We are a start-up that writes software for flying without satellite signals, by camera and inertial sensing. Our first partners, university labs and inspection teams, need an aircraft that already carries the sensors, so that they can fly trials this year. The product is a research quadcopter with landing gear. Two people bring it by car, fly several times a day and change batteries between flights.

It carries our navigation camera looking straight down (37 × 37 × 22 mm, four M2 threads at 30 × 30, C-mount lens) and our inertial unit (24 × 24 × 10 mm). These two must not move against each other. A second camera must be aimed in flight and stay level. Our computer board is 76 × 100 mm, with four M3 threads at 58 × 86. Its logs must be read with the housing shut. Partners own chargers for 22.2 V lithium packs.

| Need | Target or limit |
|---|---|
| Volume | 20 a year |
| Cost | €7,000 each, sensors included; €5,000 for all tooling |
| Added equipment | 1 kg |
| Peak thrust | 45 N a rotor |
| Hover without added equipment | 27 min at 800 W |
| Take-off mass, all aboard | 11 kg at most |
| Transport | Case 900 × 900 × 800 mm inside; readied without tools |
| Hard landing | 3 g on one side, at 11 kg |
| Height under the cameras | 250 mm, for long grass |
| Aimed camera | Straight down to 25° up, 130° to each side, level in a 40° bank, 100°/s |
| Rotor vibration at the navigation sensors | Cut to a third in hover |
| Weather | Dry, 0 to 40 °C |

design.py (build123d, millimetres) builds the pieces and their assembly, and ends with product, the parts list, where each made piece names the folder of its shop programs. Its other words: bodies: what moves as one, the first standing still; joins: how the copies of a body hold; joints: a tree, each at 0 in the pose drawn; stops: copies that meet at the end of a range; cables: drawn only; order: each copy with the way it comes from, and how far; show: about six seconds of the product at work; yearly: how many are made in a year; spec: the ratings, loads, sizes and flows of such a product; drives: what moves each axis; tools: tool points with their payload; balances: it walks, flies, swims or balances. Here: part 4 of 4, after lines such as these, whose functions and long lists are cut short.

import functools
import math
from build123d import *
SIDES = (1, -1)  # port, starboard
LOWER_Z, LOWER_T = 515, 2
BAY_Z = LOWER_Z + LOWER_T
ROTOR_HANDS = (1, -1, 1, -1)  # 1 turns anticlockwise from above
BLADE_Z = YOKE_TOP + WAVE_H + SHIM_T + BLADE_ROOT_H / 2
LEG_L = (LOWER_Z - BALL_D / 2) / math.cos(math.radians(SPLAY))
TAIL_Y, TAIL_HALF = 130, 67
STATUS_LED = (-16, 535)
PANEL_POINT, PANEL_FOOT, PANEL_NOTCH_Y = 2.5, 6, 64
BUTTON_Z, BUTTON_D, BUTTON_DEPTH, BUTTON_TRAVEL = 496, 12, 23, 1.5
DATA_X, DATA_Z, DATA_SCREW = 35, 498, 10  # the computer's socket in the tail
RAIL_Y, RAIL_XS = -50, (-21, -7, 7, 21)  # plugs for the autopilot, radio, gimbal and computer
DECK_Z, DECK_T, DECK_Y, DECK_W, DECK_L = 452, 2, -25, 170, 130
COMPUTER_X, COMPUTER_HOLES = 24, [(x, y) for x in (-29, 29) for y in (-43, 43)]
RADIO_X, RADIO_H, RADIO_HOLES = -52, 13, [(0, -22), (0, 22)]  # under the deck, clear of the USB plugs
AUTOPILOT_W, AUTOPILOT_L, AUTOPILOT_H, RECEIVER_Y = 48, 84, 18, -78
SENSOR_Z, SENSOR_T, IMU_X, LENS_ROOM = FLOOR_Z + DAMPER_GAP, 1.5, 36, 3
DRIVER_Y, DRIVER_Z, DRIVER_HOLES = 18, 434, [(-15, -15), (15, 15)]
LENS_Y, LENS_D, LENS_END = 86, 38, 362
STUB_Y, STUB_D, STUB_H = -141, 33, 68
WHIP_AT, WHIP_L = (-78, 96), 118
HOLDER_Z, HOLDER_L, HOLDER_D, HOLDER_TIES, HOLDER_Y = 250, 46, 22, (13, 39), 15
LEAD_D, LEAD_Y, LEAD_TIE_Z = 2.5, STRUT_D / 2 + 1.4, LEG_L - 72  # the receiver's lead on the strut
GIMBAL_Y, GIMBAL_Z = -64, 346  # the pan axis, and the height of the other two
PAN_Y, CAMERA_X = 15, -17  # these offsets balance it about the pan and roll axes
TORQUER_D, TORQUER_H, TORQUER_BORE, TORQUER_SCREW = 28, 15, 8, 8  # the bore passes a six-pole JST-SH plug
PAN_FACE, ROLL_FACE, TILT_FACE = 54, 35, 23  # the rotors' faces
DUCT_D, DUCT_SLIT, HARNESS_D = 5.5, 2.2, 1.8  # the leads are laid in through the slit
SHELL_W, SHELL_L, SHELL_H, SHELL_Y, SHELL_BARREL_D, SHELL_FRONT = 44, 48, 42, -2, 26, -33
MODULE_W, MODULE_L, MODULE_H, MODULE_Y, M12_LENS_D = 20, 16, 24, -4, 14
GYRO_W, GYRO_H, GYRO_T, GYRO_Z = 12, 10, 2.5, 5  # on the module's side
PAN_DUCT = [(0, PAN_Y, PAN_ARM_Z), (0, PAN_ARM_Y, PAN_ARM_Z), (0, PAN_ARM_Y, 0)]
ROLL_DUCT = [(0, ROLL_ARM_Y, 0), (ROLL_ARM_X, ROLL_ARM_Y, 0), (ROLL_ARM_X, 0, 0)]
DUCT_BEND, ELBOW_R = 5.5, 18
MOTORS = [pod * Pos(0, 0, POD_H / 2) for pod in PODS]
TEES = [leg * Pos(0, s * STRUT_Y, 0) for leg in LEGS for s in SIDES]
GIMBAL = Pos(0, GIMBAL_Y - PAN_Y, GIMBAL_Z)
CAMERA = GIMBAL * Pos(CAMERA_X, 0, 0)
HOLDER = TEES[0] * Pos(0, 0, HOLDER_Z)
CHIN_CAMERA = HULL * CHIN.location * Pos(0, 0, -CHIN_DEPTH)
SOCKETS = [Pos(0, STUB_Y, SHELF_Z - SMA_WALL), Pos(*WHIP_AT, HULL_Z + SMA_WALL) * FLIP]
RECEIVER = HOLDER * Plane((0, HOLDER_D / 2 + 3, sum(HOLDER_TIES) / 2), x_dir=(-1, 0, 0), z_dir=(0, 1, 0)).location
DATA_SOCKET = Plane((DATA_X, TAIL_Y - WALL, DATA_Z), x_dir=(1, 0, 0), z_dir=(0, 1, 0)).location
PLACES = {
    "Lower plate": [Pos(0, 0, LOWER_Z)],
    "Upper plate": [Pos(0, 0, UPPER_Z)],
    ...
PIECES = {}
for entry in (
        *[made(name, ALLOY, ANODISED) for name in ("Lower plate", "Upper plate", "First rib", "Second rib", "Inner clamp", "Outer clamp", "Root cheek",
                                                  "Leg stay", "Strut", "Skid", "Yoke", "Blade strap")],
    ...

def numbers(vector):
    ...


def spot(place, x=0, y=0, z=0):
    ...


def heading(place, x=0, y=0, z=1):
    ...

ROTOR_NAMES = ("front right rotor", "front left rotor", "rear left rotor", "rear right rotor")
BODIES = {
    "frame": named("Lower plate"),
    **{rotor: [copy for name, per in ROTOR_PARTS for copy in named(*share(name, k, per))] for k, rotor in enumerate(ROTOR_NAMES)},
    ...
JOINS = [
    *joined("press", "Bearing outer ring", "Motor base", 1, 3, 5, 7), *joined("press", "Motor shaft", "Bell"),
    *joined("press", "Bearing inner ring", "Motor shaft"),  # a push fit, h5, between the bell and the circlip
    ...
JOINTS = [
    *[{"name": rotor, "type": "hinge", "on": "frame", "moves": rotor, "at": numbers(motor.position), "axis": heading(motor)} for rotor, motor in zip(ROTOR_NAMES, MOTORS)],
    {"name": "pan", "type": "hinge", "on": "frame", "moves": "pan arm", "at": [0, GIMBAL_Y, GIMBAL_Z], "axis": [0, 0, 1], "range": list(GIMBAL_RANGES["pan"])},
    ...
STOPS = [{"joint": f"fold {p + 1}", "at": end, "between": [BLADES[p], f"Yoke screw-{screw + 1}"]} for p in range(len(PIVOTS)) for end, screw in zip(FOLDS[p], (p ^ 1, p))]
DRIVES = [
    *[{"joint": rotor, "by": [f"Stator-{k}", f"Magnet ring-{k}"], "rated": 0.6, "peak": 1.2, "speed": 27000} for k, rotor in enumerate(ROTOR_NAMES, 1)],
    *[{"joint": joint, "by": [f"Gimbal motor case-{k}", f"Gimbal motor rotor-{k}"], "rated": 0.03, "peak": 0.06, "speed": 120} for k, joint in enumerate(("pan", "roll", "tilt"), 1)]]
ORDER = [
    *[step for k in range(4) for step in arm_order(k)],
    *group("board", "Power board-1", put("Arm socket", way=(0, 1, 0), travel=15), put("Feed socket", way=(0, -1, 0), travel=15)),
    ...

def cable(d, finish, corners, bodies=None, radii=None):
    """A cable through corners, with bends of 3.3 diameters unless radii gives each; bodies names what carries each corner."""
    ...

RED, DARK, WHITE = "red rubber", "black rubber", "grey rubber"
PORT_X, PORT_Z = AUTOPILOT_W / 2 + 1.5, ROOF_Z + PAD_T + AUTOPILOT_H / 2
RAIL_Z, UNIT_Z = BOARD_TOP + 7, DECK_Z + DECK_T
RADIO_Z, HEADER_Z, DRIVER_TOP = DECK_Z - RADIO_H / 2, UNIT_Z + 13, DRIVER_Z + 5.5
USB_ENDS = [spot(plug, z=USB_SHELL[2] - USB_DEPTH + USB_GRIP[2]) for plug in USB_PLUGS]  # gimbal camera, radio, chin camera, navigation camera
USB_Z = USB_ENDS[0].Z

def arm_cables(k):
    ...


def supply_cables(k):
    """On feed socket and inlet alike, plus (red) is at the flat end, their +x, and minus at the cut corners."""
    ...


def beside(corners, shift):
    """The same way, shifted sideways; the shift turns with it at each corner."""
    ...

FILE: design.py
def gimbal_cable(start, lane, stages, end=None):
    """Down the hollow pan motor and along the arms' channels, where four leads lie two by two; it ends after that many stages."""
    way = [("frame", (0, PAN_Y, Vector(start[-1]).Z - GIMBAL_Z), DUCT_BEND), ("frame", (0, PAN_Y, PAN_FACE + TORQUER_H), 0),
           *zip(["pan arm"] * 3, PAN_DUCT, (DUCT_BEND, ELBOW_R, DUCT_BEND)), ("pan arm", (0, ROLL_FACE + TORQUER_H - 2, 0), 0)]
    if stages > 1:
        way += [*zip(["roll arm"] * 3, ROLL_DUCT, (DUCT_BEND, ELBOW_R, DUCT_BEND)), ("roll arm", (CAMERA_X + TILT_FACE + TORQUER_H - 2, 0, 0), 0)]
    if stages > 2:
        way += [("camera", (CAMERA_X + SHELL_W / 2 - 2, 0, 0), DUCT_BEND)]
    bodies, corners, radii = zip(*way)
    corners = beside([spot(GIMBAL, *corner) for corner in corners], Vector(*lane) * (HARNESS_D + 0.1) / 2)
    ends = [spot(CAMERA, *end)] if end else []
    return cable(HARNESS_D, DARK, [*start, *corners, *ends], ["frame"] * len(start) + [*bodies, "camera"][:len(corners) + len(ends)], [DUCT_BEND] * len(start) + [*radii, 0])


def from_driver(x, z):
    return [(x, DRIVER_Y - 16.5, DRIVER_TOP - 2), (x, -8, DRIVER_TOP - 2), (x / 2, -30, z)]


CABLES = [
    *[one for k in range(4) for one in arm_cables(k)], *supply_cables(0), *supply_cables(1),
    # rails: autopilot, radio, gimbal, computer
    cable(3, RED, [(RAIL_XS[0], RAIL_Y, RAIL_Z), (RAIL_XS[0], RAIL_Y, 556), (-42, -16, 572), (-42, -16, PORT_Z), (-PORT_X, -16, PORT_Z)]),
    cable(2.5, RED, [(RAIL_XS[1], RAIL_Y, RAIL_Z), (RAIL_XS[1], RAIL_Y, 546), (-12, -76, 546), (-12, -76, 505), (RADIO_X + 8, -76, 485), (RADIO_X + 8, -76, RADIO_Z), (RADIO_X + 8, DECK_Y - 29.5, RADIO_Z)]),
    cable(2.5, RED, [(RAIL_XS[2], RAIL_Y, RAIL_Z), (RAIL_XS[2], RAIL_Y, 552), (RAIL_XS[2], -80, 552), (RAIL_XS[2], -80, 502), (-26, 20, 502), (-26, 20, 448), (-6, DRIVER_Y + 14, 448), (-6, DRIVER_Y + 14, DRIVER_TOP)]),
    cable(3, RED, [(RAIL_XS[3], RAIL_Y, RAIL_Z), (RAIL_XS[3], RAIL_Y, 547), (COMPUTER_X + 10, DECK_Y - 45, 547), (COMPUTER_X + 10, DECK_Y - 45, HEADER_Z)]),
    # autopilot: computer, gimbal, satellite receiver and its antenna, lamp, button, control receiver
    cable(2.5, WHITE, [(PORT_X, -16, PORT_Z), (40, -16, PORT_Z), (40, -16, 572), (COMPUTER_X - 10, DECK_Y - 45, 560), (COMPUTER_X - 10, DECK_Y - 45, HEADER_Z)]),
    cable(1.6, WHITE, [(PORT_X, 0, PORT_Z), (68, 0, PORT_Z), (68, 0, 446), (14, DRIVER_Y, 446), (14, DRIVER_Y, DRIVER_TOP)]),
    cable(2, WHITE, [(0, -AUTOPILOT_L / 2 - 1.5, PORT_Z), (0, -47, PORT_Z), (0, RECEIVER_Y + 23, PORT_Z - 4), (0, RECEIVER_Y + 19.5, PORT_Z - 4)]),
    cable(1.8, DARK, [(0, RECEIVER_Y - 19.5, PORT_Z - 4), (0, -110, PORT_Z - 4), (0, STUB_Y, 596), spot(SOCKETS[0], z=-7)]),
    cable(1.6, WHITE, [spot(PLACES["Status lamp"][0], z=-4), (STATUS_LED[0], -120, STATUS_LED[1]), (-32, -80, 566), (-50, 0, 572), (-50, 0, PORT_Z), (-PORT_X, 0, PORT_Z)]),
    cable(2, WHITE, [(2.5, TAIL_Y - BUTTON_DEPTH, BUTTON_Z), (2.5, 102, BUTTON_Z), (0, 88, BUTTON_Z), (0, 88, 566), (-40, 16, 572), (-40, 16, PORT_Z), (-PORT_X, 16, PORT_Z)]),
    cable(LEAD_D, DARK, [spot(RECEIVER, 0, 9.5, 2.5), spot(HOLDER, 0, HOLDER_D / 2 + 5.5, HOLDER_L + 6), spot(HOLDER, 0, LEAD_Y, HOLDER_L + 26), spot(TEES[0], 0, LEAD_Y, LEG_L - 55),
                      (186, 118, 482), (184, PANEL_NOTCH_Y, 500), (184, PANEL_NOTCH_Y, BAY_Z + 3), (92, PANEL_NOTCH_Y, BAY_Z + 3), (76, 46, 556), (46, 16, 574), (46, 16, PORT_Z), (PORT_X, 16, PORT_Z)]),
    *[cable(2.5, DARK, [spot(RECEIVER, 3 * s, -9.5, 2.5), spot(HOLDER, -3 * s, HOLDER_Y + 6, 11), spot(place, 0, 8, 0), spot(place, 0, 6, 14), spot(place, 0, 2, 26)])
      for s, place in zip(SIDES, PLACES["Dipole"])],
    # computer: radio and its antenna, navigation camera, inertial unit, chin camera, data socket
    cable(2, WHITE, [USB_ENDS[1], (RADIO_X - 8, USB_ENDS[1].Y, USB_Z), (RADIO_X - 8, -70, USB_Z), (RADIO_X - 8, -70, RADIO_Z), (RADIO_X - 8, DECK_Y - 29.5, RADIO_Z)]),
    cable(1.8, DARK, [(RADIO_X, DECK_Y + 29.5, RADIO_Z), (RADIO_X, 46, RADIO_Z), (-68, 68, RADIO_Z), (*WHIP_AT, RADIO_Z), spot(SOCKETS[1], z=-7)]),
    cable(3, DARK, [(0, LENS_Y - 18.5, 449), (0, 47, 449), (-58, 47, USB_Z), (-58, USB_ENDS[3].Y, USB_Z), USB_ENDS[3]]),
    cable(2, WHITE, [(IMU_X, LENS_Y - 12, 443), (IMU_X, 52, 443), (IMU_X, 52, 480), (COMPUTER_X + 10, DECK_Y + 45, 480), (COMPUTER_X + 10, DECK_Y + 45, HEADER_Z)]),
    cable(2.5, DARK, [spot(CHIN_CAMERA, z=-6), spot(CHIN_CAMERA, z=-40), (-66, -90, 492), (-66, USB_ENDS[2].Y, 492), (-66, USB_ENDS[2].Y, USB_Z), USB_ENDS[2]]),
    cable(3, DARK, [spot(DATA_SOCKET, z=-18), (DATA_X, 70, DATA_Z), (COMPUTER_X - 10, DECK_Y + 45, 490), (COMPUTER_X - 10, DECK_Y + 45, HEADER_Z)]),
    # gimbal: pan motor, roll motor, tilt motor, gyro, camera
    cable(HARNESS_D, DARK, [(-18, DRIVER_Y, 436.5), (-58, DRIVER_Y, 436.5), (-58, -61, 436.5), (-58, -61, 411), (-40, GIMBAL_Y, 411), (-TORQUER_D / 2, GIMBAL_Y, 411)]),
    gimbal_cable(from_driver(-7, 437.5), (-1, 1), 1),
    gimbal_cable(from_driver(11, 437.5), (1, 1), 2),
    gimbal_cable(from_driver(2, 441), (1, -1), 3, (MODULE_W / 2 + GYRO_T, MODULE_Y + 3, GYRO_Z - 2)),
    gimbal_cable([USB_ENDS[0], (-53, USB_ENDS[0].Y, USB_Z), (-53, -74, USB_Z), (-53, -74, 440), (-20, GIMBAL_Y - 1, 440)], (-1, -1), 3, (MODULE_W / 2, -1, -2))]


def spin(turns):
    return {rotor: hand * 360 * turns for rotor, hand in zip(ROTOR_NAMES, ROTOR_HANDS)}


product = {
    "name": "Quadcopter for navigation without satellites",
    "yearly": 20,
    "pieces": PIECES,
    "bodies": BODIES,
    "joins": JOINS,
    "joints": JOINTS,
    "stops": STOPS,
    "drives": DRIVES,
    # It has no tool: the payload is the added equipment, which has no mount yet and is taken at the frame's centre
    "tools": [{"on": "Lower plate-1", "at": [0, 0, LOWER_Z], "payload_kg": 1},
              {"on": "Camera module-1", "at": numbers(spot(CAMERA, y=SHELL_FRONT)), "payload_kg": 0}],
    "balances": True,
    # Rails
    #   22.2 V: two 6S 11 Ah packs in parallel, 36 A in hover and 145 A at peak; each by its own 100 A fuse, a flat twin lead (2 x 8 AWG, 7 mm thick),
    #           an anti-spark plug (the main switch, 90 A), an inlet and two 5.5 mm wires to the power board, which measures volts and amps
    #   5 V, 3 A: a step-down converter behind its own 2 A fuse, for the autopilot alone, which feeds both receivers, the status lamp and the arming button
    #   12 V, 3 A: a second converter behind a 3 A fuse, for the computer with its cameras (1.6 A) and the radio (0.35 A)
    #   22.2 V behind a third fuse, 2 A: the gimbal driver (0.8 A), which limits its motors to 12 V; no fault of the payload opens the autopilot's fuse
    # Drives and sensors
    #   rotor motors: a 50 A controller in each pod (35 A at peak), by two 4 mm wires (12 AWG, XT60) and three 3.5 mm phase leads (14 AWG); no encoder, no brake;
    #           a 2.5 mm signal cable from the autopilot; the pod's lamp by a twin lead from the controller
    #   gimbal motors and their encoders: gimbal driver, a six-core 1.8 mm lead each (32 AWG), through the hollow shafts and the arms' channels
    #   the camera's gyro: gimbal driver, read at 1 kHz by a four-core lead of its own; it and the camera's lead have JST-SH plugs too, which pass grommet and shafts
    #   navigation camera, chin camera, gimbal camera, radio: USB from the computer; inertial unit: serial and trigger lead; fan: on the computer
    #   data socket in the tail: the computer's service port, for logs and software with the housing shut
    #   receivers: control receiver by a four-core lead up the port rear strut; each antenna by a coaxial lead
    #   stop: the arming button and the control receiver's stop channel end the autopilot's motor signals; the battery plugs cut all
    "cables": CABLES,
    "order": ORDER,  # each unit's leads are plugged in before the piece that covers it goes on
    "show": [{"move": {"arming": BUTTON_TRAVEL}, "seconds": 0.3},
             {"move": {**spin(1), "arming": 0}, "light": True, "seconds": 1, "steady": True},
             {"move": {**spin(4), "pan": 70, "tilt": 25}, "seconds": 1.5, "steady": True},
             {"move": {**spin(8), "pan": -90, "roll": 25, "tilt": -15}, "seconds": 2, "steady": True},
             {"move": {**spin(11), "pan": 0, "roll": -20, "tilt": 90}, "seconds": 1.5, "steady": True}],
    "spec": {"grams": 7000, "volts": 22.2, "watts": 800, "run_hours": 0.45,
             "loads": [{"on": f"Yoke-{k + 1}", "newtons": 45, "way": heading(motor), "at": numbers(spot(motor, z=BLADE_Z))} for k, motor in enumerate(MOTORS)]}}
